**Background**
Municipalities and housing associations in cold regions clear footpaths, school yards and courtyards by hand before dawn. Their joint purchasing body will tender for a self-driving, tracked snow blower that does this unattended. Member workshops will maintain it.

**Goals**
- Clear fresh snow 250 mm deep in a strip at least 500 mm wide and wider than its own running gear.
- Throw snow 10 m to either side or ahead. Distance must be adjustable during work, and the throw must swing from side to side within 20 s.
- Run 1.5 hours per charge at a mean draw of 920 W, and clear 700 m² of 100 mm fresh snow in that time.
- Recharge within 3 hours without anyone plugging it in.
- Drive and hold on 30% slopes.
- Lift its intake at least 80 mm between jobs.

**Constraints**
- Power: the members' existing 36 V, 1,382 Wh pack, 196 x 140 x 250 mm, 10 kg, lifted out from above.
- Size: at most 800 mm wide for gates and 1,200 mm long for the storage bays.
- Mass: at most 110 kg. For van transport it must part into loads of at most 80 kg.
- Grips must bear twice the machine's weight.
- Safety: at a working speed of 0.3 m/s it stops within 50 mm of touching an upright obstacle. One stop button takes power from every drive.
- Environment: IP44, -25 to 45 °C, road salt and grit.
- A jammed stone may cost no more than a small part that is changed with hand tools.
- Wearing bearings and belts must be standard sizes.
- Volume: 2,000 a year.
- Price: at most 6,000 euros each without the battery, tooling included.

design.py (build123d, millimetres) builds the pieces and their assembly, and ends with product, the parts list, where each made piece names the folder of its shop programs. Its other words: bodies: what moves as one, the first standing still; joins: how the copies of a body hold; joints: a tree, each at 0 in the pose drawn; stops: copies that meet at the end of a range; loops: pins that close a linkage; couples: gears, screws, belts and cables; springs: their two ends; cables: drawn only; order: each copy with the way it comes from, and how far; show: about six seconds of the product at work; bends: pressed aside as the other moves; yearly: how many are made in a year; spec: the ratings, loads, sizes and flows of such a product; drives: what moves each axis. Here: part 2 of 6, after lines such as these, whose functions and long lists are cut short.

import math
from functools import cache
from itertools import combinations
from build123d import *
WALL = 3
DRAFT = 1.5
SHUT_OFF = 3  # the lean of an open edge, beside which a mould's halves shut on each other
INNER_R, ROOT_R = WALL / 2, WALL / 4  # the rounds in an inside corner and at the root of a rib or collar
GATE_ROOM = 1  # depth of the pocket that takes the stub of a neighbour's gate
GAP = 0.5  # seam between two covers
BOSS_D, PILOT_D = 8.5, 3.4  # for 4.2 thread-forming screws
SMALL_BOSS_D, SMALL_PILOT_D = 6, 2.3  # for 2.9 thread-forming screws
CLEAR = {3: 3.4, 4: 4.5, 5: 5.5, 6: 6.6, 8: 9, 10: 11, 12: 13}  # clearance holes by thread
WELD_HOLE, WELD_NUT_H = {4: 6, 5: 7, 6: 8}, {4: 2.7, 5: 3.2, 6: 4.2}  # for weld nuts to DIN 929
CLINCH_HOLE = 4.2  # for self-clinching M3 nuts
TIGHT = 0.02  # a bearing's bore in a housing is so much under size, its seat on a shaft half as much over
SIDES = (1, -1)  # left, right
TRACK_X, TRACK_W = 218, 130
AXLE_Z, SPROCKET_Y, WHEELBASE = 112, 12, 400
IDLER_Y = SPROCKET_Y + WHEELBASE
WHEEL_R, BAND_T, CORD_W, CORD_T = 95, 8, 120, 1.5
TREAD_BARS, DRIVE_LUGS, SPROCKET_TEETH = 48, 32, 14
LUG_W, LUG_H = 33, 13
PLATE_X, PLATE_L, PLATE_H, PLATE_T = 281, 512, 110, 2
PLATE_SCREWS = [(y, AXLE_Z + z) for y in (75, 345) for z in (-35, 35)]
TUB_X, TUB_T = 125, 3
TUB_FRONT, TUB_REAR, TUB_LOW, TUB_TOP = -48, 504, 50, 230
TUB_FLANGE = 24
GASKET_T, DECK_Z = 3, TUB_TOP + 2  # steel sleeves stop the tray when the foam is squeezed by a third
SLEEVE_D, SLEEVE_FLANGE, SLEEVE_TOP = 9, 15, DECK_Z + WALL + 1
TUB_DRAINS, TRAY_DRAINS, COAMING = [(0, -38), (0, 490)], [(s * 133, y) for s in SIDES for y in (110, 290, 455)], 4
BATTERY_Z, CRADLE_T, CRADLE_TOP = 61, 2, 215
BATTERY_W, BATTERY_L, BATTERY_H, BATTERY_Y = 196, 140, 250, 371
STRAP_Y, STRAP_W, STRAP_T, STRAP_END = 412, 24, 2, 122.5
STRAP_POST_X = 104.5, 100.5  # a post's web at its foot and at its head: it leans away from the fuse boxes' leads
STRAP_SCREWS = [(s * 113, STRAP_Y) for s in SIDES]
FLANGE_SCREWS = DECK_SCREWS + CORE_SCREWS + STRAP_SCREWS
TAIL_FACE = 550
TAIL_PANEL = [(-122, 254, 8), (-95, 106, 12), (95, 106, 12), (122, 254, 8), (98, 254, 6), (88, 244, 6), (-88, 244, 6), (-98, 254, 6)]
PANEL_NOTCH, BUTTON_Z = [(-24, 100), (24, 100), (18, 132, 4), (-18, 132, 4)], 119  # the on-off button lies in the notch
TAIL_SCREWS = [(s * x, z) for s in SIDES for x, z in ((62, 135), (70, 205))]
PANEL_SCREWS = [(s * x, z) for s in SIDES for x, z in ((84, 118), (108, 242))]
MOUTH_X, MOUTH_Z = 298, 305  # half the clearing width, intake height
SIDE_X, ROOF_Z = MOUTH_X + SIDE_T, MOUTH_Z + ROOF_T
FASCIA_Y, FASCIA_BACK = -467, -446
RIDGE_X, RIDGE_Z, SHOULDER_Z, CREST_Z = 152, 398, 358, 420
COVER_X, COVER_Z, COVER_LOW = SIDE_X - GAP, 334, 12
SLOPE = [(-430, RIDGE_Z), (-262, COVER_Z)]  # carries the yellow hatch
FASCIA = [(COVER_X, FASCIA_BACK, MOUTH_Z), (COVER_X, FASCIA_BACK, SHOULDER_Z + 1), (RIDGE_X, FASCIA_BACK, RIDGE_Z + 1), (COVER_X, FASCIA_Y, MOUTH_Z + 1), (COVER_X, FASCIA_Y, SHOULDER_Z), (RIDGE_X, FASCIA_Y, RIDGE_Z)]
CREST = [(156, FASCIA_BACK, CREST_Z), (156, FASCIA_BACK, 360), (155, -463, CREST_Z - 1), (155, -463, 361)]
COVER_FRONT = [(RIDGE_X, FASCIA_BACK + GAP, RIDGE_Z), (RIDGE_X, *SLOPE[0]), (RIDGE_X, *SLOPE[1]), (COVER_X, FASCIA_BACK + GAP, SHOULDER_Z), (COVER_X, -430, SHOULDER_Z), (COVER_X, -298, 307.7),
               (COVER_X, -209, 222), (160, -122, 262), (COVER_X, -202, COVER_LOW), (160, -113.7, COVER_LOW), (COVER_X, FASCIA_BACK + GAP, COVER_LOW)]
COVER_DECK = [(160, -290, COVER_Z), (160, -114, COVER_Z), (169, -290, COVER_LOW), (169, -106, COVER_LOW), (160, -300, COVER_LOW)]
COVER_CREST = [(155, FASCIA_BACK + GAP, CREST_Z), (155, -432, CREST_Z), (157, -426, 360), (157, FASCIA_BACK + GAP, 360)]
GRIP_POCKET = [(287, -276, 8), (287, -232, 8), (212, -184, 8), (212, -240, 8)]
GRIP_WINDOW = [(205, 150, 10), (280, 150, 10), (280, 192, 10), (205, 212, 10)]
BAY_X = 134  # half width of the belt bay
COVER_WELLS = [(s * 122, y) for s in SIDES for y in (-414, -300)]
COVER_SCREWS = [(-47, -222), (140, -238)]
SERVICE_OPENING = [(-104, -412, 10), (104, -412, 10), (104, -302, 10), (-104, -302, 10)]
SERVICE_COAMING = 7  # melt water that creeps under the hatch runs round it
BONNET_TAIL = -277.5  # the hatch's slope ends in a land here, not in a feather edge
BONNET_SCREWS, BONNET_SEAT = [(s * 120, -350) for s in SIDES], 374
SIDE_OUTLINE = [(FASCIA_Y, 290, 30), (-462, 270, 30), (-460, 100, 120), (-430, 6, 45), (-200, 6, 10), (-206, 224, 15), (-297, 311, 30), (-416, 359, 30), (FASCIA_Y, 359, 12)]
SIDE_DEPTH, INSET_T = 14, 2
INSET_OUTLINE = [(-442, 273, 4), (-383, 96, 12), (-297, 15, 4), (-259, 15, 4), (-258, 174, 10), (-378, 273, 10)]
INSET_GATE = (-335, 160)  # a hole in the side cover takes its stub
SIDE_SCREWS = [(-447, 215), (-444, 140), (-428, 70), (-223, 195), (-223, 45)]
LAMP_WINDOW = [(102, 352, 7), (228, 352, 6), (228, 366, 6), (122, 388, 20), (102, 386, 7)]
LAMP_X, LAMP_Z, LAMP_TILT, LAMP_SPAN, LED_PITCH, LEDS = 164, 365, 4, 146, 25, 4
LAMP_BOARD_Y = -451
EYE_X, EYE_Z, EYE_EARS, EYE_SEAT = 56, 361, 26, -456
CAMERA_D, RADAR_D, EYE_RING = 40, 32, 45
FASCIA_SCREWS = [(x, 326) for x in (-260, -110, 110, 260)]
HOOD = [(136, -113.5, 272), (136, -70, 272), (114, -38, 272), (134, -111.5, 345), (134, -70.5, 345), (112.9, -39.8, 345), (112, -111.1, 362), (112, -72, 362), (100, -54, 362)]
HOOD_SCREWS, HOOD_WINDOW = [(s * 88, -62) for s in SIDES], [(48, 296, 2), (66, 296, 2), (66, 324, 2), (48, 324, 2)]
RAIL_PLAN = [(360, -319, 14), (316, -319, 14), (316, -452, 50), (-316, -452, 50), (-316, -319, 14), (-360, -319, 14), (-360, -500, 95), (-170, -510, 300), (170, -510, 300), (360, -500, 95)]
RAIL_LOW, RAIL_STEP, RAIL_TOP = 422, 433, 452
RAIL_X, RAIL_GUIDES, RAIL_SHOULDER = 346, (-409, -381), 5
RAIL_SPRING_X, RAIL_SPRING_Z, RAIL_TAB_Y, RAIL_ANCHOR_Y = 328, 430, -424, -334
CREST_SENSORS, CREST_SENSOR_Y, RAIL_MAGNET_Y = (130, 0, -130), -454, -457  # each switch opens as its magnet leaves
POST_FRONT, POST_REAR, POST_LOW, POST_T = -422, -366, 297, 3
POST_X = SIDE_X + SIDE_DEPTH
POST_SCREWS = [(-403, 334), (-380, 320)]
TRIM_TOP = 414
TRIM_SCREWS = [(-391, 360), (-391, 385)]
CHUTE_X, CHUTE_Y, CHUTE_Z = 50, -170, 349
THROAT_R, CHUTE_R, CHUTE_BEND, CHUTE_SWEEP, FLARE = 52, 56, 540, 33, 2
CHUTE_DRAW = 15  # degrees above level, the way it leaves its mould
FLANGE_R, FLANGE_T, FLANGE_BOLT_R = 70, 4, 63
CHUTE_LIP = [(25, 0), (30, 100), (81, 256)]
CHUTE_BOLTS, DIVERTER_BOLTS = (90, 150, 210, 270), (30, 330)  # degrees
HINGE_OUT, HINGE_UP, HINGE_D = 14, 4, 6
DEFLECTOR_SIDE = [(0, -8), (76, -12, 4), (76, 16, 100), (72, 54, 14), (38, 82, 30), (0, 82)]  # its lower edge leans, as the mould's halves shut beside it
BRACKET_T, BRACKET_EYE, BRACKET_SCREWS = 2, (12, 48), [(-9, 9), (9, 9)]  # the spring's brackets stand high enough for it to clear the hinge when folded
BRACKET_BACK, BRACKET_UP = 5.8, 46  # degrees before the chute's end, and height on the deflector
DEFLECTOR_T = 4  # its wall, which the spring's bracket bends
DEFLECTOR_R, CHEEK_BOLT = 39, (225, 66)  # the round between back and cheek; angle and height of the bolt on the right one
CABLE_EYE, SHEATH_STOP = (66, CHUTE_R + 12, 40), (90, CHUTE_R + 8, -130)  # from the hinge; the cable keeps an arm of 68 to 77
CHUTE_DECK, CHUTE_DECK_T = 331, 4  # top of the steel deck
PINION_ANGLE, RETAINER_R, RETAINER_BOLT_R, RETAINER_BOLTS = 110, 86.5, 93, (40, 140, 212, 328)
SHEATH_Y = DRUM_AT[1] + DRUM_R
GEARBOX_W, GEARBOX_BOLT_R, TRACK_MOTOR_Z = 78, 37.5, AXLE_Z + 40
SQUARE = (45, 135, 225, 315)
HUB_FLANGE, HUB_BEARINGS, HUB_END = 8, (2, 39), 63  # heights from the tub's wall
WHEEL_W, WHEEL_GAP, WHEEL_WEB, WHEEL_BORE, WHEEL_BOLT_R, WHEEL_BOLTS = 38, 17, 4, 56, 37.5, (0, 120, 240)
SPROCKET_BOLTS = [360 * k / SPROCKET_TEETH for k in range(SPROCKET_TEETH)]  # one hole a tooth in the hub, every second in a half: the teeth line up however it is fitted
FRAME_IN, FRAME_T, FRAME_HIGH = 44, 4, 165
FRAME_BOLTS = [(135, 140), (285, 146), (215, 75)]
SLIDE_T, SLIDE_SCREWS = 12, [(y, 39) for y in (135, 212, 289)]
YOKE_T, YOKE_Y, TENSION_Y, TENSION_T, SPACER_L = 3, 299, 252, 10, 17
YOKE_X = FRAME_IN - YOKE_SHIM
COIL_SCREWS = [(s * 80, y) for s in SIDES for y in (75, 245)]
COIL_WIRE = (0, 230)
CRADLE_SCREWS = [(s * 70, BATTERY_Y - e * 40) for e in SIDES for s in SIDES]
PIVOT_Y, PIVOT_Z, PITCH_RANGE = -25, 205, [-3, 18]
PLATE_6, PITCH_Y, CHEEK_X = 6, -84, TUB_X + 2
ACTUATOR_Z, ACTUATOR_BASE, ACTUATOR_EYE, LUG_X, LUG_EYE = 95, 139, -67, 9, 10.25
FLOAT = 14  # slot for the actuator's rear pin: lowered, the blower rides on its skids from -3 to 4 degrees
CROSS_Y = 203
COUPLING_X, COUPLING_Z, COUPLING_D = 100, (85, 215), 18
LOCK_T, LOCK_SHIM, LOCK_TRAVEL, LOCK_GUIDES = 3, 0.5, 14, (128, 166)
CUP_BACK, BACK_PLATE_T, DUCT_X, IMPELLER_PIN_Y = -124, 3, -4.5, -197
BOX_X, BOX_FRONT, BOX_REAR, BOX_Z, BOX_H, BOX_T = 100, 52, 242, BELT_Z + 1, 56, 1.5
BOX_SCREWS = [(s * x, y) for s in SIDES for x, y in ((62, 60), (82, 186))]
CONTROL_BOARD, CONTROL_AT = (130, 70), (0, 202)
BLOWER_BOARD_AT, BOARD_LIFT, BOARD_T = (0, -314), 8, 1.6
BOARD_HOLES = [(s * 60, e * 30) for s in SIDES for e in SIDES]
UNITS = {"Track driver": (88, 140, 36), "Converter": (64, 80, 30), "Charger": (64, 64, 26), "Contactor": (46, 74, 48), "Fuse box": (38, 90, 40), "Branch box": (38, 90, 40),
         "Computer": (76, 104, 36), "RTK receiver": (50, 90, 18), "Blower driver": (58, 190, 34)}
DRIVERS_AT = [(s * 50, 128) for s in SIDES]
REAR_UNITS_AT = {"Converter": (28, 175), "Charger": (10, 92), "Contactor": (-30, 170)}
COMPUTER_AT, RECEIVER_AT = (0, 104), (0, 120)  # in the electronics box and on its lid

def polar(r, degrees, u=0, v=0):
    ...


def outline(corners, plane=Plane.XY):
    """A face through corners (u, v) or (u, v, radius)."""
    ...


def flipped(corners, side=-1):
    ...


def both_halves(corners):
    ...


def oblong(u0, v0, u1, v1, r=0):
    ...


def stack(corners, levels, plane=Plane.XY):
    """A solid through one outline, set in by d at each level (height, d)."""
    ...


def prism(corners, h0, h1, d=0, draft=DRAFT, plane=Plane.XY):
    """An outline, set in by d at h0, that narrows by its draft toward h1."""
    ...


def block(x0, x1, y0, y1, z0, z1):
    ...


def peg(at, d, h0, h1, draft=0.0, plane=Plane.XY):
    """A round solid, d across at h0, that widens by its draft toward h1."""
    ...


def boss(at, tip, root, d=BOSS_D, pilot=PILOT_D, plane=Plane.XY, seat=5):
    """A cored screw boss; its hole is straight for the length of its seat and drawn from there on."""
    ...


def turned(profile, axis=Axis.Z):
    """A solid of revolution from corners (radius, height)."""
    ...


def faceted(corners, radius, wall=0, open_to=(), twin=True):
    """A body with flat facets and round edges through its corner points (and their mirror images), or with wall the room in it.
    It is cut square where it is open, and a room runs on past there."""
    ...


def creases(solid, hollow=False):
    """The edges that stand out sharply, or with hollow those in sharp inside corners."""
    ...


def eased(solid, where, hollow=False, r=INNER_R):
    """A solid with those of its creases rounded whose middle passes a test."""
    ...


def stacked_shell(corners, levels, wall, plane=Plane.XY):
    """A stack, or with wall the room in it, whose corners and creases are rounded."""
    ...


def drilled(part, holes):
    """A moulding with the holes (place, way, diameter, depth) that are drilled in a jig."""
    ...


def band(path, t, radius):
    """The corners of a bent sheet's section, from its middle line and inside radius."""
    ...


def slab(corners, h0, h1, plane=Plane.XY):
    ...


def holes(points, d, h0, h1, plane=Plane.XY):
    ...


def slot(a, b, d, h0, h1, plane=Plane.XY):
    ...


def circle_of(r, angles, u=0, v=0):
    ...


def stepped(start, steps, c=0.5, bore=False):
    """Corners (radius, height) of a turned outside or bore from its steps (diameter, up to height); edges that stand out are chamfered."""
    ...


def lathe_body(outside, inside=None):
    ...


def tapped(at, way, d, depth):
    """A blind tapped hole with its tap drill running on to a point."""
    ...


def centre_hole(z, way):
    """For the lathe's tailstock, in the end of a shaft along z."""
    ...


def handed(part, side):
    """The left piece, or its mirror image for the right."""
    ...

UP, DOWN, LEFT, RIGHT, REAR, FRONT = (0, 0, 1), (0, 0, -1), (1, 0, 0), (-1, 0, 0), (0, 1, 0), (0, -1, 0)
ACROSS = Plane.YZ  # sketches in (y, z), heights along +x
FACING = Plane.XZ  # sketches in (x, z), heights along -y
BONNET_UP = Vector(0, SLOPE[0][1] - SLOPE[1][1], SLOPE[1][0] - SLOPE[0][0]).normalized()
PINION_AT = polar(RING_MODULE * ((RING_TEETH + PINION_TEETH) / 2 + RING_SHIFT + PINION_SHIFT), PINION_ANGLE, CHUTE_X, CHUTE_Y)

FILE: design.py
def make_rear_panel():
    with BuildPart() as panel:
        add(stack(TAIL_PANEL, [(2.5 - TAIL_FACE, 0.3), (-TAIL_FACE, 0.4), (-TAIL_FACE - 0.5, 1)], FACING))
        add(holes(PANEL_SCREWS, 3.3, 3 - TAIL_FACE, -TAIL_FACE - 1, FACING) + holes(PANEL_SCREWS, 6.2, 1 - TAIL_FACE, -TAIL_FACE - 1, FACING), mode=Mode.SUBTRACT)
        add(prism(PANEL_NOTCH, 3 - TAIL_FACE, -TAIL_FACE - 1, draft=-DRAFT, plane=FACING), mode=Mode.SUBTRACT)
    return panel.part


# ---------------------------------------------------------------- blower's covers

def lamp_place(side):
    """Middle of a lamp board's lit face; its x runs outward and down."""
    return Plane((side * LAMP_X, LAMP_BOARD_Y, LAMP_Z), x_dir=(side * math.cos(math.radians(LAMP_TILT)), 0, -math.sin(math.radians(LAMP_TILT))), z_dir=FRONT)


@cache
def fascia_skin(wall=0):
    return faceted(FASCIA, 5, wall, [REAR, LEFT, RIGHT]).fuse(faceted(CREST, 5, wall, [REAR]))


def make_fascia():
    posts = [boss(at, -FASCIA_BACK, -FASCIA_Y, plane=FACING) for at in FASCIA_SCREWS]
    posts += [boss((s * EYE_X, EYE_Z + e * EYE_EARS), -EYE_SEAT, -FASCIA_Y, SMALL_BOSS_D, SMALL_PILOT_D, FACING) for s in SIDES for e in SIDES]
    posts += [boss((e * LAMP_SPAN / 2, 0), 0, 16, SMALL_BOSS_D, SMALL_PILOT_D, lamp_place(s)) for s in SIDES for e in SIDES]
    with BuildPart() as fascia:
        add(fascia_skin())
        add(fascia_skin(WALL).cut(*posts), mode=Mode.SUBTRACT)
        add([prism(flipped(LAMP_WINDOW, s), -FASCIA_Y - WALL - 0.1, 1 - FASCIA_Y, draft=-1, plane=FACING) for s in SIDES], mode=Mode.SUBTRACT)
        add([peg((x, EYE_Z), d + 0.4, -FASCIA_Y - WALL - 0.1, 1 - FASCIA_Y, 1, FACING) for x, d in ((-EYE_X, CAMERA_D), (EYE_X, RADAR_D))], mode=Mode.SUBTRACT)
        add([peg((s * EYE_X, EYE_Z), EYE_RING, -FASCIA_Y - 0.6, 1 - FASCIA_Y, 30, FACING) for s in SIDES], mode=Mode.SUBTRACT)
    return fascia.part


def make_lamp_lens(side=1):
    with BuildPart() as lens:
        add(prism(LAMP_WINDOW, -FASCIA_Y - WALL, 0.8 - FASCIA_Y, 0.15, plane=FACING))
        add(prism(LAMP_WINDOW, -FASCIA_Y - WALL - 1.2, -FASCIA_Y - WALL, -1.5, plane=FACING))  # flange behind the fascia
        add(prism(LAMP_WINDOW, -FASCIA_Y - WALL - 1.2, -FASCIA_Y - 2, 2, plane=FACING), mode=Mode.SUBTRACT)
        add(prism(LAMP_WINDOW, -FASCIA_Y, 1 - FASCIA_Y, 3, -20, FACING), mode=Mode.SUBTRACT)  # leaves a raised rim
    return handed(lens.part, side)


def slope_z(y):
    (y0, z0), (y1, z1) = SLOPE
    return z0 + (z1 - z0) * (y - y0) / (y1 - y0)


def grip_pocket(side, wall=0):
    floor = Plane((0, GRIP_POCKET[0][1], 256 - 1.3 * wall), z_dir=(0, 0.6, 0.8))
    return prism(flipped(GRIP_POCKET, side), 340, 170, -2 - wall).split(floor, Keep.TOP)


@cache
def blower_cover_skin(wall=0):
    cover = faceted(COVER_FRONT, 8, wall, [FRONT, DOWN, LEFT, RIGHT]).fuse(faceted(COVER_DECK, 8, wall, [DOWN]), faceted(COVER_CREST, 5, wall, [FRONT]))
    wells = [peg(at, 11 + 2 * wall, ROOF_Z + WALL - wall, CREST_Z, 1) for at in COVER_WELLS]
    return cover.cut(*wells, *[grip_pocket(s, wall) for s in SIDES])


def grip_windows(rear=-90):
    return [prism(flipped(GRIP_WINDOW, s), 205, -rear, draft=-1, plane=FACING) for s in SIDES]


def retainer_plan(h0, h1, grow=0.0, lobes=True, draft=-DRAFT, r=0):
    """Outside of the ring's retainer: a drum with a blister over the pinion and four screw lobes; r rounds its top."""
    parts = [peg((CHUTE_X, CHUTE_Y), 2 * (RETAINER_R + grow), h0, h1, draft), peg(PINION_AT, 2 * (24.5 + grow), h0, h1, draft)]
    parts = [part.fillet(r, part.edges().sort_by(Axis.Z)[-1:]) if r else part for part in parts]
    parts += [peg(polar(RETAINER_BOLT_R, a, CHUTE_X, CHUTE_Y), 2 * (8 + grow), h0, h1, draft) for a in RETAINER_BOLTS if lobes]
    return parts[0].fuse(*parts[1:])


def belt_bay():
    return prism(oblong(-BAY_X, -121, BAY_X, -80), COVER_Z + 1, 0, draft=-SHUT_OFF)


def make_blower_cover():
    with BuildPart() as cover:
        add(eased(blower_cover_skin(), lambda p: p.Z > SHOULDER_Z or abs(p.X) > BAY_X, hollow=True))
        add(eased(blower_cover_skin(WALL), lambda p: abs(p.X) < COVER_X and p.Y > FASCIA_BACK and p.Z > COVER_LOW, r=ROOT_R), mode=Mode.SUBTRACT)
        add([peg(at, BOSS_D, BONNET_SEAT, slope_z(at[1]) - 4, 0.75).split(Plane((0, at[1], slope_z(at[1]) - 1.5), z_dir=BONNET_UP), Keep.TOP) for at in BONNET_SCREWS])
        add([peg(at, PILOT_D, BONNET_SEAT, 355) for at in BONNET_SCREWS], mode=Mode.SUBTRACT)
        add(prism(SERVICE_OPENING, 340, 405, -3.4, 0.6) & Plane((0, *SLOPE[0]), x_dir=LEFT, z_dir=BONNET_UP).location * block(-150, 150, 0, 200, -1, SERVICE_COAMING))
        add(prism(SERVICE_OPENING, 340, 405, draft=-0.6), mode=Mode.SUBTRACT)
        fillet(max(creases(cover.part, hollow=True), key=lambda edge: edge.length), INNER_R)  # round the coaming
        add(belt_bay(), mode=Mode.SUBTRACT)
        add(retainer_plan(COVER_Z - 4, COVER_Z + 1, GAP, draft=DRAFT), mode=Mode.SUBTRACT)
        add(grip_windows(), mode=Mode.SUBTRACT)
        add([peg(at, CLEAR[5], MOUTH_Z, MOUTH_Z + 8) for at in COVER_WELLS] + [peg(at, CLEAR[5], COVER_Z - 5, COVER_Z + 1) for at in COVER_SCREWS], mode=Mode.SUBTRACT)
    return cover.part


def bonnet_skin(wall=0):
    corners = [(141, -424, slope_z(-424)), (147, -274, slope_z(-274)), (130, -419, 410), (130, -398, 408), (132, -312, 374)]
    wells = [peg(at, 10 + 2 * wall, BONNET_SEAT + WALL - wall, CREST_Z, DRAFT) for at in BONNET_SCREWS]
    tail = Plane((0, BONNET_TAIL, slope_z(BONNET_TAIL)), z_dir=(0, 1, math.tan(math.radians(SHUT_OFF))))
    body = faceted(corners, 6, wall, [tuple(-BONNET_UP)])
    return (body if wall else body.split(tail, Keep.BOTTOM)).cut(*wells)


def make_service_hatch():
    with BuildPart() as hatch:
        add(bonnet_skin())
        add(bonnet_skin(WALL), mode=Mode.SUBTRACT)
        add([peg(at, CLEAR[4], BONNET_SEAT - 1, BONNET_SEAT + 4) for at in BONNET_SCREWS], mode=Mode.SUBTRACT)
    return hatch.part


@cache
def side_cover_skin(wall=0):
    cover = stacked_shell(SIDE_OUTLINE, [(SIDE_X - wall, wall), (POST_X - 6 - 0.4 * wall, wall + 0.3), (POST_X - wall, 6 + 0.4 * wall)], wall, ACROSS)
    recess = prism(INSET_OUTLINE, POST_X - INSET_T - wall, POST_X + 1, -wall, -3, ACROSS)
    return cover.cut(recess, *[peg(at, 8.4 + 2 * wall, SIDE_X + 9 - wall, POST_X + 1, DRAFT, ACROSS) for at in SIDE_SCREWS])


def make_side_cover(side=1):
    with BuildPart() as cover:
        add(side_cover_skin())
        feet = [peg(at, 9, SIDE_X + WELD_NUT_H[4], POST_X - 4, 0.75, ACROSS) for at in SIDE_SCREWS]
        add(side_cover_skin(WALL).cut(*feet), mode=Mode.SUBTRACT)
        add([peg(at, CLEAR[4] + 0.3, SIDE_X, POST_X, 0, ACROSS) for at in SIDE_SCREWS], mode=Mode.SUBTRACT)
        add([h for points, d in ((POST_SCREWS, 12.5), ([INSET_GATE], 6.6)) for h in holes(points, d, SIDE_X, POST_X, ACROSS)], mode=Mode.SUBTRACT)
    return handed(cover.part, side)


def make_side_inset(side=1):
    with BuildPart() as panel:
        add(stack(INSET_OUTLINE, [(POST_X - INSET_T, 0.3), (POST_X, 0.4), (POST_X + 0.8, 1.4)], ACROSS))
    return handed(panel.part, side)


def hood_skin(wall=0):
    wells = [peg(at, 11 + 2 * wall, CHUTE_DECK + WALL - wall, 370, DRAFT) for at in HOOD_SCREWS]
    return faceted(HOOD, 6, wall, [DOWN]).cut(peg((CHUTE_X, CHUTE_Y), 2 * (FLANGE_R + 3 + wall), 260, 370, 1), *wells)


def hood_notches():
    """Over the blower's cover and the ring's retainer."""
    return [prism(oblong(-129, -130, 129, -88), COVER_Z + GAP, 260, draft=-SHUT_OFF), retainer_plan(CHUTE_Z - 1, 260, GAP, draft=SHUT_OFF)]


def hood_window(rear=-35):
    return prism(HOOD_WINDOW, 44, -rear, draft=-1, plane=FACING)


def make_hood():
    with BuildPart() as hood:
        add(hood_skin())
        add(hood_skin(WALL), mode=Mode.SUBTRACT)
        add(hood_notches() + [hood_window()], mode=Mode.SUBTRACT)
        add([peg(at, CLEAR[5], CHUTE_DECK - 1, CHUTE_DECK + 4) for at in HOOD_SCREWS], mode=Mode.SUBTRACT)
        add(prism(oblong(18, SHEATH_Y - 4, 62, SHEATH_Y + 4, 3), 355, 365, draft=-1), mode=Mode.SUBTRACT)  # the deflector's cable leaves here
        fillet([edge for edge in creases(hood.part, hollow=True) if edge.length > 50], INNER_R)  # behind the chute's collar
        fillet([edge for edge in creases(hood.part, hollow=True) if edge.length > 30 and edge.center().Z > CHUTE_Z], ROOT_R)  # round the screws' wells
    return hood.part


@cache
def rail_skin(wall=0):
    rail = stack(RAIL_PLAN, [(RAIL_LOW - wall, wall), (RAIL_STEP - 0.4 * wall, wall + 0.3), (RAIL_STEP + 1 - 0.4 * wall, wall + 1.1), (RAIL_TOP - wall, wall + 1.6)])
    return rail.fillet(11 - wall, rail.faces().sort_by(Axis.Z)[-1].edges())


def make_bumper_rail():
    ribs = [prism(oblong(x - 1, -515, x + 1, -445), RAIL_TOP, RAIL_LOW + 18, draft=1) for x in (-240, -150, -60, 60, 150, 240)]
    ribs += [prism(oblong(s * (RAIL_X + 4), y - 1.3, s * 365, y + 1.3), RAIL_TOP, RAIL_LOW, draft=0.6) for s in SIDES for y in RAIL_GUIDES]  # they slide on the posts
    posts = [boss((s * RAIL_X, y), RAIL_LOW, RAIL_TOP, 12, 6, seat=8) for s in SIDES for y in RAIL_GUIDES]
    posts += [boss((s * RAIL_SPRING_X, RAIL_ANCHOR_Y), RAIL_SPRING_Z + RAIL_SHOULDER / 2, RAIL_TOP, 11, 6, seat=8) for s in SIDES]
    magnets = [(x, RAIL_MAGNET_Y) for x in CREST_SENSORS]
    with BuildPart() as rail:
        add(rail_skin())
        add(rail_skin(WALL).cut(*ribs, *posts, *[peg(at, 9, RAIL_LOW, RAIL_TOP, 0.75) for at in magnets]), mode=Mode.SUBTRACT)
        add(holes(magnets, 6.1, RAIL_LOW, RAIL_LOW + 3) + [peg((x, y - 0.5), 4.6, RAIL_LOW + 3, RAIL_TOP - 6, -0.75) for x, y in magnets], mode=Mode.SUBTRACT)
    return rail.part


def trim_skin(wall=0):
    shape = [(POST_FRONT + 6, TRIM_TOP, 6), (POST_FRONT + 6, POST_LOW + 14, 8), (POST_FRONT + 20, POST_LOW, 8), (POST_REAR, POST_LOW, 8), (POST_REAR, TRIM_TOP, 6)]
    return stack(shape, [(POST_X + POST_T - wall, wall), (POST_X + 15 - 0.4 * wall, wall + 0.4), (POST_X + 19 - wall, 4.5 + 0.4 * wall)], ACROSS)


def make_post_trim(side=1):
    with BuildPart() as trim:
        add(trim_skin())
        add(trim_skin(2.5).cut(*[boss(at, POST_X + POST_T, POST_X + 20, plane=ACROSS) for at in TRIM_SCREWS]), mode=Mode.SUBTRACT)
    return handed(trim.part, side)


# ---------------------------------------------------------------- chute; it throws toward its own +x

BEND_AXIS = Axis((CHUTE_BEND - CHUTE_R, 0, 0), REAR)
CHUTE_END = Pos(BEND_AXIS.position) * Rot(0, CHUTE_SWEEP, 0) * Pos(-CHUTE_BEND, 0, 0)
HINGE = CHUTE_END * Pos(-HINGE_OUT, 0, HINGE_UP)  # the deflector's frame: x toward the mouth, z with the snow
DEFLECTOR_BACK, DEFLECTOR_HALF = HINGE_OUT - 3 - DEFLECTOR_T, CHUTE_R + 3 + DEFLECTOR_T
CHUTE_SEAT = Pos(BEND_AXIS.position) * Rot(0, CHUTE_SWEEP - BRACKET_BACK, 0) * Plane((-CHUTE_BEND - 1, 0, 0), x_dir=UP, z_dir=RIGHT).location
DEFLECTOR_SEAT = Plane((DEFLECTOR_BACK, 0, BRACKET_UP), x_dir=DOWN, z_dir=RIGHT).location
SPRING_EYES = [(seat * Pos(BRACKET_EYE[0], 0, BRACKET_EYE[1])).position for seat in (HINGE.inverse() * CHUTE_SEAT, DEFLECTOR_SEAT)]
CHEEK_AXIS = DEFLECTOR_BACK + DEFLECTOR_R, DEFLECTOR_R * math.tan(math.radians(45 - FLARE / 2)) - DEFLECTOR_HALF
CHEEK = Plane((*polar(DEFLECTOR_R, CHEEK_BOLT[0], *CHEEK_AXIS), CHEEK_BOLT[1]), x_dir=UP, z_dir=(*polar(1, CHEEK_BOLT[0]), 0)).location


def trough(r, length, plane=Plane.XY):
    """A U with a round back and sides that flare."""
    x, y = polar(r, 90 + FLARE)
    far = y + (length - x) * math.tan(math.radians(FLARE))
    back = Edge.make_three_point_arc((x, y), (-r, 0), (x, -y))
    return plane.location * Face(Wire([back, *Wire.make_polygon([(x, -y), (length, -far), (length, far), (x, y)], close=False).edges()]))


def chute_skin(wall=0):
    return Solid.revolve(trough(CHUTE_R - wall, 70 + wall), CHUTE_SWEEP + 2 * wall, BEND_AXIS).rotate(BEND_AXIS, -wall)


def chute_shell(wall=0):
    """With the flat seat of the spring's bracket, whose hollow takes the screws' heads out of the snow."""
    return chute_skin(wall).fuse(CHUTE_SEAT * prism(oblong(-18, -3, 18, 17, 4), -wall, -10, 0.7 * wall, -20))


def bolt_holes(seat, points, wall=WALL):
    return [((seat * Pos(*at)).position, -Plane(seat).z_dir, CLEAR[4], wall + 3) for at in points]


def chute_mouth():
    """All that lies before the chute's lips."""
    lip = Edge.make_three_point_arc(*CHUTE_LIP)
    rest = Wire.make_polygon([CHUTE_LIP[2], (150, 340), (400, 340), (400, -60), (CHUTE_LIP[0][0], -60), CHUTE_LIP[0]], close=False)
    return Solid.extrude(FACING.offset(-200).location * Face(Wire([lip, *rest.edges()])), (0, -400, 0))


def fin(corners, y, t, place=Location()):
    """A rib in the plane of the throw, t thick at its root, that thins toward the chute's back."""
    wedge = Solid.extrude(outline([(30, y - t / 2), (30, y + t / 2), (-50, y + t / 2 - 1), (-50, y - t / 2 + 1)], Plane.XY.offset(-100)), (0, 0, 200))
    return place * (Solid.extrude(outline(corners, FACING.offset(-y - t)), (0, -2 * t, 0)) & wedge).solid()


def cable_ear(x0, x1, y0, z):
    """A ledge on the far side wall that the deflector's cable passes."""
    return Solid.make_loft([outline(oblong(y0, z - t, y0 + w, z + t), ACROSS.offset(x)).outer_wire() for x, w, t in ((x0, 2, 1.4), (x0 + 14, 17, 1.6), (x1, 18, 2.2))], ruled=True)


def chute_moulding():
    with BuildPart() as chute:
        add(chute_shell())
        add(peg((0, 0), 2 * FLANGE_R, 0, FLANGE_T))
        add([fin([(-6, 6, 5), (-6, -8, 5), (17, -34), (17, -HINGE_UP - GAP), (6, -HINGE_UP - GAP), (6, 6, 5)], s * 10, 5, HINGE) for s in SIDES])
        add(HINGE * Pos(SHEATH_STOP[0], 0, SHEATH_STOP[2]) * Rot(0, CHUTE_DRAW - CHUTE_SWEEP, 0) * cable_ear(-22, 40, CHUTE_R - 3, 0))
        add(chute_shell(WALL), mode=Mode.SUBTRACT)
        add(chute_mouth(), mode=Mode.SUBTRACT)
    return chute.part


def chute_holes():
    """Drilled after moulding: place, way, diameter, depth."""
    at = lambda x, y, z: (HINGE * Pos(x, y, z)).position
    holes = [(Vector(*polar(FLANGE_BOLT_R, a), 0), Vector(UP), CLEAR[5], FLANGE_T + 2) for a in CHUTE_BOLTS]
    return holes + bolt_holes(CHUTE_SEAT, BRACKET_SCREWS) + [(at(0, -14, 0), Vector(REAR), HINGE_D + 0.2, 30), (at(*Vector(SHEATH_STOP) - (0, 0, 4)), Plane(CHUTE_END).z_dir, 3, 9)]


def make_chute():
    return drilled(chute_moulding(), chute_holes())


def make_chute_trim():
    with BuildPart() as trim:
        with BuildSketch():
            Circle(CHUTE_R + 1.7)
            Circle(CHUTE_R + 0.1, mode=Mode.SUBTRACT)
            Rectangle(200, 44, align=(Align.MAX, Align.CENTER), mode=Mode.INTERSECT)
        revolve(axis=BEND_AXIS, revolution_arc=28)
        add(prism(oblong(-17, 22, 17, 222, 9), 20, -70, draft=1, plane=ACROSS), mode=Mode.INTERSECT)
    return trim.part


def deflector_skin(wall=0):
    half, back = DEFLECTOR_HALF - wall, DEFLECTOR_BACK + wall
    flare = (120 - back) * math.tan(math.radians(FLARE))
    return Solid.extrude(outline([(back, -half, DEFLECTOR_R - wall), (120, -half - flare), (120, half + flare), (back, half, DEFLECTOR_R - wall)], Plane.XY.offset(-30)), (0, 0, 130))


def deflector_side():
    return Solid.extrude(outline(DEFLECTOR_SIDE, FACING.offset(-100)), (0, -200, 0))


def deflector_moulding():
    with BuildPart() as hood:
        add(deflector_skin())
        add(cable_ear(CABLE_EYE[0] - 24, 100, CHUTE_R + 5, CABLE_EYE[2]))
        add(deflector_side(), mode=Mode.INTERSECT)
        add([fin([(-6, -6, 5), (10, -8), (10, 22), (-6, 6, 5)], s * 15.3, 5) for s in SIDES])
        add(deflector_skin(DEFLECTOR_T), mode=Mode.SUBTRACT)
        add(prism(oblong(-12.8, -20, 12.8, 12), DEFLECTOR_BACK - 0.1, 12, draft=-1, plane=ACROSS), mode=Mode.SUBTRACT)  # clears the chute's hinge ribs
    return hood.part


def deflector_holes():
    return [(Vector(0, -19, 0), Vector(REAR), HINGE_D + 0.2, 40), (Vector(CABLE_EYE) - (0, 0, 3), Vector(UP), 2, 7), *bolt_holes(DEFLECTOR_SEAT, BRACKET_SCREWS, DEFLECTOR_T), *bolt_holes(CHEEK, [(0, 0)], DEFLECTOR_T)]


def make_deflector():
    return drilled(deflector_moulding(), deflector_holes())


def make_spring_bracket():
    """Its eye leans toward the spring, along +x."""
    x, z = BRACKET_EYE
    with BuildPart() as bracket:
        add(slab(band([(15, BRACKET_T / 2), (0, BRACKET_T / 2), (0, z + 10)], BRACKET_T, 2), -16, 16, ACROSS) + block(0, x + 8, -BRACKET_T / 2, BRACKET_T / 2, 10, z + 10))
        add(slab([(-16, -1), (16, -1), (16, 9, 4), (x - 4, z - 14, 8), (x + 7, z - 3, 4), (x + 5, z + 6, 4), (-8, z + 6, 6), (-16, 12, 6)], -20, 20, FACING), mode=Mode.INTERSECT)
        add(holes(BRACKET_SCREWS, CLEAR[4], 0, BRACKET_T) + [peg(BRACKET_EYE, 4, -2, 2, 0, FACING)], mode=Mode.SUBTRACT)
    return bracket.part


def ring_gate_room():
    """Under the diverter's flange, over the stub of the chute ring's sprue."""
    return peg((FLANGE_BOLT_R, 0), 8, GATE_ROOM, -1, 5)


def make_diverter():
    with BuildPart() as diverter:
        add(turned([(THROAT_R, 0), (FLANGE_R, 0), (FLANGE_R - 0.1, WALL), (THROAT_R + 3.6, WALL), (THROAT_R + 3, 26), (THROAT_R + 0.6, 26)]).rotate(Axis.Z, 180))
        rib = prism(oblong(THROAT_R + 2.5, -1.2, FLANGE_R, 1.2), WALL, 24, draft=1) & turned([(0, WALL), (FLANGE_R - 3, WALL), (THROAT_R + 3, 23), (0, 23)])
        add([Rot(0, 0, a) * rib for a in (-15, 0, 15)])
        add(prism([(26, -36), (62, -86), (80, -86), (80, 86), (62, 86), (26, 36)], 0, 30), mode=Mode.INTERSECT)
        add([ring_gate_room(), *[peg(polar(FLANGE_BOLT_R, a), CLEAR[5], 0, WALL) for a in DIVERTER_BOLTS]], mode=Mode.SUBTRACT)
    return diverter.part


# ---------------------------------------------------------------- tub and what it holds

def ears(name, at, upright=True):
    """The two screw holes of a cased unit."""
    half = UNITS[name][1] / 2 - 6
    return [(at[0] + e * half * (not upright), at[1] + e * half * upright) for e in SIDES]


def make_tub():
    x, low, top = TUB_X - TUB_T / 2, TUB_LOW + TUB_T / 2, TUB_TOP - TUB_T / 2
    path = [(TUB_FLANGE - TUB_X, top), (-x, top), (-x, low), (x, low), (x, top), (TUB_X - TUB_FLANGE, top)]
    through = lambda points, d: holes(points, d, -TUB_X, TUB_X, ACROSS)
    with BuildPart() as tub:
        add(slab(band(path, TUB_T, 4), -TUB_REAR, -TUB_FRONT, FACING))
        add(through([(SPROCKET_Y, AXLE_Z)], 56.3) + through(circle_of(GEARBOX_BOLT_R, SQUARE, SPROCKET_Y, AXLE_Z), CLEAR[6]), mode=Mode.SUBTRACT)
        add(through([(PIVOT_Y, PIVOT_Z)], 12.2) + through(FRAME_BOLTS, 10.2), mode=Mode.SUBTRACT)
        add(holes(FLANGE_SCREWS, WELD_HOLE[5], TUB_TOP - TUB_T, TUB_TOP), mode=Mode.SUBTRACT)
        add([h for points, d in ((COIL_SCREWS, WELD_HOLE[5]), (CRADLE_SCREWS + TUB_DRAINS, CLEAR[5]), ([COIL_WIRE], 14)) for h in holes(points, d, TUB_LOW, TUB_LOW + TUB_T)], mode=Mode.SUBTRACT)
    return tub.part

def tub_wall(y):
    x, lip = TUB_X - TUB_T, TUB_X - TUB_FLANGE
    half = [(x, TUB_LOW + TUB_T, 4), (x, TUB_TOP - TUB_T, 4), (lip, TUB_TOP - TUB_T), (lip, TUB_TOP)]
    return slab(both_halves(half), -y, -y - TUB_T, FACING)


def make_tub_front():
    with BuildPart() as wall:
        add(tub_wall(TUB_FRONT))
        add(slab(oblong(-23, 72, 23, 134, 12), 0, 60, FACING), mode=Mode.SUBTRACT)  # the actuator swings in here
    return wall.part


def make_tub_rear():
    with BuildPart() as wall:
        add(tub_wall(TUB_REAR - TUB_T))
        add([h for points, d in ((TAIL_SCREWS, WELD_HOLE[5]), ([(0, BUTTON_Z)], 10)) for h in holes(points, d, -TUB_REAR, TUB_T - TUB_REAR, FACING)], mode=Mode.SUBTRACT)
    return wall.part


def make_tub_gasket():
    with BuildPart() as gasket:
        with BuildSketch(Plane.XY.offset(TUB_TOP)):
            with Locations((0, (TUB_FRONT + TUB_REAR) / 2)):
                RectangleRounded(2 * TUB_X - 6, TUB_REAR - TUB_FRONT, 3)
                RectangleRounded(2 * (TUB_X - TUB_FLANGE), TUB_REAR - TUB_FRONT - 16, 3, mode=Mode.SUBTRACT)
            with Locations(*FLANGE_SCREWS):
                Circle(SLEEVE_D / 2, mode=Mode.SUBTRACT)
        extrude(amount=GASKET_T)
    return gasket.part


def make_rod_apron():
    """It closes the opening round the actuator's rod."""
    with BuildPart() as apron:
        add(slab(oblong(-35, 60, 35, 146, 8), -TUB_FRONT, 2 - TUB_FRONT, FACING))
        add(peg((0, ACTUATOR_Z), 20.2, 0, 60, 0, FACING), mode=Mode.SUBTRACT)
    return apron.part


def make_clevis_lug():
    """A rib from the tub's front to the cross member, with the slot for the actuator's rear pin."""
    floor, front, top = TUB_LOW + TUB_T, TUB_FRONT + TUB_T, ACTUATOR_Z + 15
    with BuildPart() as lug:
        add(slab([(front, floor), (CROSS_Y, floor), (CROSS_Y, 94), (ACTUATOR_BASE + 10, top, 20), (ACTUATOR_BASE - 29, top, 8), (ACTUATOR_BASE - 32, 73, 8), (front, 68)], 0, PLATE_6, ACROSS))
        add(slot((ACTUATOR_BASE - FLOAT, ACTUATOR_Z), (ACTUATOR_BASE, ACTUATOR_Z), LUG_EYE, 0, PLATE_6, ACROSS), mode=Mode.SUBTRACT)
    return lug.part


def make_cross_member():
    """It hands the ribs' load to the tub's walls; water passes its corners and its notch."""
    floor = TUB_LOW + TUB_T
    half = [(6, floor + 8, 3), (6, floor), (TUB_X - TUB_T - 12, floor), (TUB_X - TUB_T, floor + 12), (TUB_X - TUB_T, 98)]
    with BuildPart() as member:
        add(slab(both_halves(half), -CROSS_Y, -CROSS_Y - TUB_T, FACING))
    return member.part


def make_rod_lug():
    foot = PITCH_Y + PLATE_6 - ACTUATOR_EYE
    with BuildPart() as lug:
        add(slab([(-20, foot), (20, foot), (11, 12, 9), (-11, 12, 9)], 0, PLATE_6))
        add(peg((0, 0), LUG_EYE, 0, PLATE_6), mode=Mode.SUBTRACT)
    return lug.part


CRADLE_Y = [BATTERY_Y + e * (BATTERY_L / 2 + 1 + CRADLE_T) for e in (-1, 1)]  # outer faces of the battery's cradle


def make_battery_wall(rear=False):
    """One of the two angles that the battery stands between; the cased units hang on their backs."""
    way = 1 if rear else -1
    y, z = CRADLE_Y[rear] - way * CRADLE_T / 2, TUB_LOW + TUB_T + CRADLE_T / 2
    studs = [p for name, at in REAR_UNITS_AT.items() for p in ears(name, at, name != "Charger")] if rear else [p for at in DRIVERS_AT for p in ears("Track driver", at)]
    with BuildPart() as wall:
        add(slab(band([(y, CRADLE_TOP), (y, z), (BATTERY_Y + way * 2, z)], CRADLE_T, 2.5), -BATTERY_W / 2, BATTERY_W / 2, ACROSS))
        add(holes(studs, 4, -y - 2, 2 - y, FACING) + holes(CRADLE_SCREWS, WELD_HOLE[5], z - 2, z + 2), mode=Mode.SUBTRACT)
    return wall.part


def make_battery_pad():
    with BuildPart() as pad:
        with BuildSketch(Plane.XY.offset(TUB_LOW + TUB_T + CRADLE_T)):
            with Locations((0, BATTERY_Y)):
                RectangleRounded(BATTERY_W - 6, BATTERY_L - 10, 8)
            with Locations(*CRADLE_SCREWS):
                Circle(7, mode=Mode.SUBTRACT)
        extrude(amount=BATTERY_Z - TUB_LOW - TUB_T - CRADLE_T)
    return pad.part


def make_strap_post():
    """It stays in the robot, and carries the battery strap's screw above the leads that pass over its foot."""
    (foot, head), low, top = STRAP_POST_X, SLEEVE_TOP + STRAP_T / 2, BATTERY_TOP - STRAP_T / 2
    screw = [(STRAP_SCREWS[0][0], 0)]
    with BuildPart() as post:
        add(slab(band([(STRAP_END, low), (foot, low), (head, top), (STRAP_END, top)], STRAP_T, 2), -STRAP_W / 2, STRAP_W / 2, FACING))
        add(holes(screw, CLEAR[5], low - 2, low + 2) + holes(screw, WELD_HOLE[5], top - 2, top + 2), mode=Mode.SUBTRACT)
    return post.part


def make_battery_strap():
    with BuildPart() as strap:
        with BuildSketch(Plane.XY.offset(BATTERY_TOP)):
            with Locations((0, STRAP_Y)):
                RectangleRounded(2 * STRAP_END, STRAP_W, 2)
            with Locations(*STRAP_SCREWS):
                Circle(CLEAR[5] / 2, mode=Mode.SUBTRACT)
        extrude(amount=STRAP_T)
    return strap.part


BOX_FLOOR_NUTS = ears("Computer", COMPUTER_AT, False) + [(CONTROL_AT[0] + u, CONTROL_AT[1] + v) for u, v in BOARD_HOLES]
BOX_LID_SCREWS = [(s * (BOX_X + 9), y) for s in SIDES for y in (70, 224)]


def make_electronics_box():
    x, z, top = BOX_X - BOX_T / 2, BOX_Z + BOX_T / 2, BOX_Z + BOX_H - BOX_T / 2
    with BuildPart() as box:
        add(slab(band([(-BOX_X - 16, top), (-x, top), (-x, z), (x, z), (x, top), (BOX_X + 16, top)], BOX_T, 2), -BOX_REAR, -BOX_FRONT, FACING))
        add(holes(BOX_SCREWS, CLEAR[4], z - 1, z + 1) + holes(BOX_FLOOR_NUTS, CLINCH_HOLE, z - 1, z + 1), mode=Mode.SUBTRACT)
        add(holes(BOX_LID_SCREWS, CLINCH_HOLE, top - 1, top + 1), mode=Mode.SUBTRACT)
        add([slab(oblong(y - w, BOX_Z + 8, y + w, BOX_Z + 44, 8), -BOX_X, BOX_X, ACROSS) for y, w in ((COMPUTER_AT[1], 27), (174, 18))], mode=Mode.SUBTRACT)  # cable ways
    return box.part


def make_electronics_lid():
    y0, y1, z = BOX_FRONT - 4, BOX_REAR + 4, BOX_Z + BOX_H + BOX_T / 2
    with BuildPart() as lid:
        add(slab(band([(y0, BOX_Z + 2), (y0, z), (y1, z), (y1, BOX_Z + 36)], BOX_T, 2), -BOX_X - 16, BOX_X + 16, ACROSS))
        add(holes(BOX_LID_SCREWS, CLEAR[3], z - 1, z + 1) + holes(ears("RTK receiver", RECEIVER_AT), CLINCH_HOLE, z - 1, z + 1), mode=Mode.SUBTRACT)
    return lid.part


def make_board():
    """The bare control board and blower board."""
    with BuildPart() as board:
        with BuildSketch():
            RectangleRounded(*CONTROL_BOARD, 3)
            with Locations(*BOARD_HOLES):
                Circle(1.6, mode=Mode.SUBTRACT)
        extrude(amount=BOARD_T)
    return board.part


LAMP_BOARD = (LAMP_SPAN + 8, 18)
LED_PLACES = [(k - (LEDS - 1) / 2) * LED_PITCH for k in range(LEDS)]


def make_lamp_board():
    with BuildPart() as board:
        with BuildSketch():
            RectangleRounded(*LAMP_BOARD, 3)
            with Locations((-LAMP_SPAN / 2, 0), (LAMP_SPAN / 2, 0)):
                Circle(1.6, mode=Mode.SUBTRACT)
        extrude(amount=BOARD_T)
    return board.part


# ---------------------------------------------------------------- running gear

TRACK_PITCH_R = WHEEL_R + BAND_T / 2


def round_track(share):
    """The place on the line between the axles from which z points outward to the spot on the band's middle line that lies this share of the way round, from above the sprocket rearward."""
    bend = math.pi * TRACK_PITCH_R
    s = share % 1 * 2 * (WHEELBASE + bend)
    lower, s = divmod(s, WHEELBASE + bend)
    return Rot(-180 * lower, 0, 0) * Pos(0, min(s, WHEELBASE) - WHEELBASE / 2, 0) * Rot(-180 * max(s - WHEELBASE, 0) / bend, 0, 0)


def make_track_cord():
    """The ply in the band's middle that keeps the lugs' pitch."""
    with BuildPart() as ply:
        with BuildSketch(ACROSS):
            SlotCenterToCenter(WHEELBASE, 2 * TRACK_PITCH_R + CORD_T)
            SlotCenterToCenter(WHEELBASE, 2 * TRACK_PITCH_R - CORD_T, mode=Mode.SUBTRACT)
        extrude(amount=CORD_W / 2, both=True)
    return ply.part


def make_track():
    """Built about its own middle. The tread bars of the two halves are staggered."""
    outer = WHEEL_R + BAND_T
    bar = [(-9, outer - 2), (9, outer - 2), (6, AXLE_Z), (-6, AXLE_Z)]
    lug = stack(oblong(-LUG_W / 2, -10.2, LUG_W / 2, 10.2), [(WHEEL_R + 2, 0), (WHEEL_R, 0), (WHEEL_R - LUG_H, 5)])  # its slanted ends lead it between the wheel's halves
    with BuildPart() as track:
        with BuildSketch(ACROSS):
            SlotCenterToCenter(WHEELBASE, 2 * outer)
            SlotCenterToCenter(WHEELBASE, 2 * WHEEL_R, mode=Mode.SUBTRACT)
        extrude(amount=TRACK_W / 2, both=True)
        bars = [round_track((k + shift) / TREAD_BARS) * slab(bar, 0, s * TRACK_W / 2, ACROSS) for k in range(TREAD_BARS) for s, shift in ((1, 0.15), (-1, -0.15))]
        add(bars + [round_track(k / DRIVE_LUGS) * lug for k in range(DRIVE_LUGS)])  # drive lugs
        add(make_track_cord(), mode=Mode.SUBTRACT)
        add([round_track((k + 0.5) / 12) * peg((0, TRACK_PITCH_R), 3, s * CORD_W / 2, s * TRACK_W / 2, 0, ACROSS) for k in range(12) for s in SIDES], mode=Mode.SUBTRACT)  # the mould's pins hold the ply
    return track.part


def tooth_places():
    return [Rot(0, 0, 90 + 360 * (k + 0.5) / SPROCKET_TEETH) for k in range(SPROCKET_TEETH)]


def wheel_skin(wall=0, toothed=False):
    """A wheel half as a full body, from the track's middle outward, or with wall the room in its dish."""
    low, web = WHEEL_WEB + wall, WHEEL_GAP + wall
    dish = turned([(0, low), (51 - wall / 2, low, wall / 2), (58 - wall / 2, web, WHEEL_WEB / 2 + wall), (WHEEL_R - wall, web, wall / 2), (WHEEL_R - 0.3 - 0.85 * wall, WHEEL_W + wall), (0, WHEEL_W + wall)])
    tooth = [(76, -9.5, 4), (WHEEL_R - 0.4, -7, 4), (WHEEL_R - 0.4, 7, 4), (76, 9.5, 4)]
    return dish.fuse(*[p * prism(tooth, web + 1, GATE_ROOM / 2 + 0.8 * wall, 0.97 * wall + 0.1, 1) for p in tooth_places()]) if toothed else dish


def make_wheel_half(toothed=False):
    rib = Solid.extrude(outline([(-1.4, WHEEL_GAP), (1.4, WHEEL_GAP), (1, WHEEL_W - 8), (-1, WHEEL_W - 8)], ACROSS.offset(60)), (WHEEL_R - 61, 0, 0))
    with BuildPart() as half:
        add(wheel_skin(0, toothed))
        add(wheel_skin(WHEEL_WEB, toothed).cut(*[p * Rot(0, 0, 180 / SPROCKET_TEETH) * rib for p in tooth_places()]), mode=Mode.SUBTRACT)
        add(holes([(0, 0)], WHEEL_BORE + 0.2, 0, 9) + holes(circle_of(WHEEL_BOLT_R, SPROCKET_BOLTS[::2] if toothed else range(0, 360, 60)), CLEAR[6], 0, 9), mode=Mode.SUBTRACT)
    return half.part


def hub_holes(angles):
    return holes(circle_of(WHEEL_BOLT_R, angles), 6, -WHEEL_WEB, WHEEL_WEB)


def hub_keyway(bore, width, depth, z0, z1):
    return block(0, bore / 2 + depth, -width / 2, width / 2, z0, z1)


def shaft_keyway(d, width, length, depth, z):
    """On the shaft's +x side."""
    return slot((0, z - (length - width) / 2), (0, z + (length - width) / 2), width, d / 2 - depth, d, ACROSS)


SPROCKET_HUB = stepped(-20, [(34, -8), (WHEEL_BORE, -WHEEL_WEB), (90, WHEEL_WEB), (WHEEL_BORE, 8), (34, 20)]), stepped(-20, [(18, 20)], 0.2, True)
IDLER_HUB = stepped(-23, [(WHEEL_BORE, -WHEEL_WEB), (90, WHEEL_WEB), (WHEEL_BORE, 23)]), stepped(-23, [(47 - TIGHT, -SPACER_L / 2), (41, SPACER_L / 2), (47 - TIGHT, 23)], bore=True)
DRIVE_HUB = stepped(-2.5, [(56, 0), (92, HUB_FLANGE), (60, HUB_END)]), stepped(-2.5, [(47 - TIGHT, HUB_BEARINGS[1] + 14), (41, HUB_END - 7), (35, HUB_END)], bore=True)
HUB_GROOVE = 49.5, HUB_BEARINGS[0] - 1.85, HUB_BEARINGS[0]  # DIN 472, 47
SPROCKET_AT = TRACK_X - TUB_X
DRIVE_SHAFT = stepped(-58, [(17.97, -3), (20 + TIGHT / 2, HUB_BEARINGS[0] + 14), (26, HUB_BEARINGS[1]), (20 + TIGHT / 2, SPROCKET_AT - 20), (17.97, SPROCKET_AT + 19.5)], 0.3)
DRIVE_KEYS = (-36, SPROCKET_AT)
FRAME_BOSS = stepped(-2.5, [(10, 0), (30, TRACK_X - FRAME_IN - FRAME_T - TUB_X)])
AXLE_HALF = FRAME_IN + FRAME_T
IDLER_AXLE = stepped(-AXLE_HALF - 8, [(32, -AXLE_HALF), (19.97, AXLE_HALF - 2), (16, AXLE_HALF + 12.5)], 1)
IDLER_SPACER = stepped(0, [(27, SPACER_L)], 0.3), stepped(0, [(20.2, SPACER_L)], 0.3, True)


def make_sprocket_hub():
    with BuildPart() as hub:
        add(lathe_body(*SPROCKET_HUB))
        add([hub_keyway(18, 6, 2.8, -20, 20), *hub_holes(SPROCKET_BOLTS)], mode=Mode.SUBTRACT)
    return hub.part


def make_idler_hub():
    with BuildPart() as hub:
        add(lathe_body(*IDLER_HUB))
        add(hub_holes(range(0, 360, 60)), mode=Mode.SUBTRACT)
    return hub.part


def make_drive_hub():
    with BuildPart() as hub:
        add(lathe_body(*DRIVE_HUB))
        add([peg((0, 0), *HUB_GROOVE), *holes(circle_of(GEARBOX_BOLT_R, SQUARE), CLEAR[6], 0, HUB_FLANGE)], mode=Mode.SUBTRACT)
    return hub.part


def make_drive_shaft():
    with BuildPart() as shaft:
        add(lathe_body(DRIVE_SHAFT))
        add([shaft_keyway(18, 6, 28, 3.5, z) for z in DRIVE_KEYS] + [tapped((0, 0, DRIVE_SHAFT[-1][1]), DOWN, 6, 16), centre_hole(DRIVE_SHAFT[0][1], UP)], mode=Mode.SUBTRACT)
    return shaft.part


def make_frame_boss():
    with BuildPart() as post:
        add(lathe_body(FRAME_BOSS))
        add(tapped((0, 0, FRAME_BOSS[-1][1]), DOWN, 8, 18), mode=Mode.SUBTRACT)
    return post.part


def make_idler_axle():
    with BuildPart() as axle:
        add(lathe_body(IDLER_AXLE))
        add([block(s * 13.5, s * 20, -20, 20, -AXLE_HALF - 8, -AXLE_HALF - 2) for s in SIDES], mode=Mode.SUBTRACT)  # flats for a 27 spanner
        add(centre_hole(IDLER_AXLE[-1][1], DOWN), mode=Mode.SUBTRACT)
    return axle.part


def make_idler_spacer():
    with BuildPart() as spacer:
        add(lathe_body(*IDLER_SPACER))
    return spacer.part


def make_frame_tube():
    with BuildPart() as tube:
        with BuildSketch():
            Circle(7)
            Circle(4.5, mode=Mode.SUBTRACT)
        extrude(amount=FRAME_IN, both=True)
    return tube.part


def make_frame_cheek():
    shape = [(60, 66, 8), (112, 28, 10), (312, 28, 10), (360, 66, 20), (442, 86, 14), (442, 138, 14), (350, FRAME_HIGH, 20), (60, FRAME_HIGH, 14)]
    through = lambda points, d: holes(points, d, 0, FRAME_T, ACROSS)
    with BuildPart() as cheek:
        add(slab(shape, 0, FRAME_T, ACROSS))
        add(through(FRAME_BOLTS, CLEAR[8]) + through(PLATE_SCREWS, 5) + through(SLIDE_SCREWS, CLEAR[4]), mode=Mode.SUBTRACT)
        add([slot((IDLER_Y - 22, AXLE_Z), (IDLER_Y + 8, AXLE_Z), 20.3, 0, FRAME_T, ACROSS), slab(oblong(150, 88, TENSION_Y - 2, 136, 8), 0, FRAME_T, ACROSS)], mode=Mode.SUBTRACT)
    return cheek.part


def make_frame_bridge():
    with BuildPart() as bridge:
        add(slab(oblong(-FRAME_IN, 118, FRAME_IN, 306), FRAME_HIGH - FRAME_T, FRAME_HIGH))
    return bridge.part


def make_tension_plate():
    with BuildPart() as plate:
        add(slab(oblong(-FRAME_IN, AXLE_Z - 20, FRAME_IN, AXLE_Z + 28), -TENSION_Y, -TENSION_Y - TENSION_T, FACING))
        add(peg((0, AXLE_Z), 10, -TENSION_Y, -TENSION_Y - TENSION_T, 0, FACING), mode=Mode.SUBTRACT)
    return plate.part


def make_tension_yoke():
    x, y = YOKE_X - YOKE_T / 2, YOKE_Y + YOKE_T / 2
    with BuildPart() as yoke:
        add(slab(band([(-x, IDLER_Y + 22), (-x, y), (x, y), (x, IDLER_Y + 22)], YOKE_T, 4), AXLE_Z - 20, AXLE_Z + 20))
        add(peg((IDLER_Y, AXLE_Z), 20.3, -60, 60, 0, ACROSS), mode=Mode.SUBTRACT)
    return yoke.part


def make_track_slide():
    low = AXLE_Z - WHEEL_R + 0.3
    with BuildPart() as slide:
        add(slab([(100, 50, 4), (100, 30, 6), (125, low, 40), (299, low, 40), (322, 30, 6), (316, 50, 4)], 0, SLIDE_T, ACROSS))
        add(holes(SLIDE_SCREWS, PILOT_D, 0, SLIDE_T, ACROSS), mode=Mode.SUBTRACT)
    return slide.part


def make_track_plate():
    with BuildPart() as plate:
        with BuildSketch(ACROSS):
            with Locations((SPROCKET_Y + WHEELBASE / 2, AXLE_Z)):
                SlotOverall(PLATE_L, PLATE_H)
            with Locations(*PLATE_SCREWS):
                Circle(CLEAR[5] / 2, mode=Mode.SUBTRACT)
        extrude(amount=PLATE_T)
    return plate.part


# ---------------------------------------------------------------- pitch frame and coupling

COUPLINGS = [(s * COUPLING_X, z) for s in SIDES for z in COUPLING_Z]
LOCK_Y = PITCH_Y - PLATE_6
COUPLING_SHAFT = [(5, -22), (6, -21), (6, 0), (8.7, 0), (9, 0.3), (9, 12), (6, 15)]
COUPLING_GROOVE = 12, PLATE_6 - 0.1, PLATE_6 + LOCK_T + 0.8
STANDOFF = stepped(0.5 - BACK_PLATE_T, [(10, 0), (20, LOCK_Y - CUP_BACK - BACK_PLATE_T)])


def make_pitch_plate():
    half = [(CHEEK_X + PLATE_6, 58, 6), (CHEEK_X + PLATE_6, 238, 6), (80, 238, 6), (80, 138, 24)]
    with BuildPart() as plate:
        add(slab(both_halves(half), -PITCH_Y, -PITCH_Y - PLATE_6, FACING))
        add(holes(COUPLINGS, 12.2, 70, 90, FACING) + holes([(s * COUPLING_X, z) for s in SIDES for z in LOCK_GUIDES], 9, 70, 90, FACING), mode=Mode.SUBTRACT)
    return plate.part


def make_pitch_cheek():
    y = PITCH_Y + PLATE_6
    with BuildPart() as cheek:
        add(slab([(y, 110), (PIVOT_Y + 18, PIVOT_Z - 8, 18), (PIVOT_Y + 18, PIVOT_Z + 18, 17), (y, 230)], 0, PLATE_6, ACROSS))
        add(peg((PIVOT_Y, PIVOT_Z), 18 - TIGHT, 0, PLATE_6, 0, ACROSS), mode=Mode.SUBTRACT)
    return cheek.part


def make_coupling_shaft():
    d, z0, z1 = COUPLING_GROOVE
    with BuildPart() as shaft:
        add(lathe_body(COUPLING_SHAFT))
        add(turned(oblong(d / 2, z0, COUPLING_D, z1)), mode=Mode.SUBTRACT)
    return shaft.part


def make_coupling_standoff():
    with BuildPart() as post:
        add(lathe_body(STANDOFF))
        add(tapped((0, 0, STANDOFF[-1][1]), DOWN, 8, 16), mode=Mode.SUBTRACT)
    return post.part
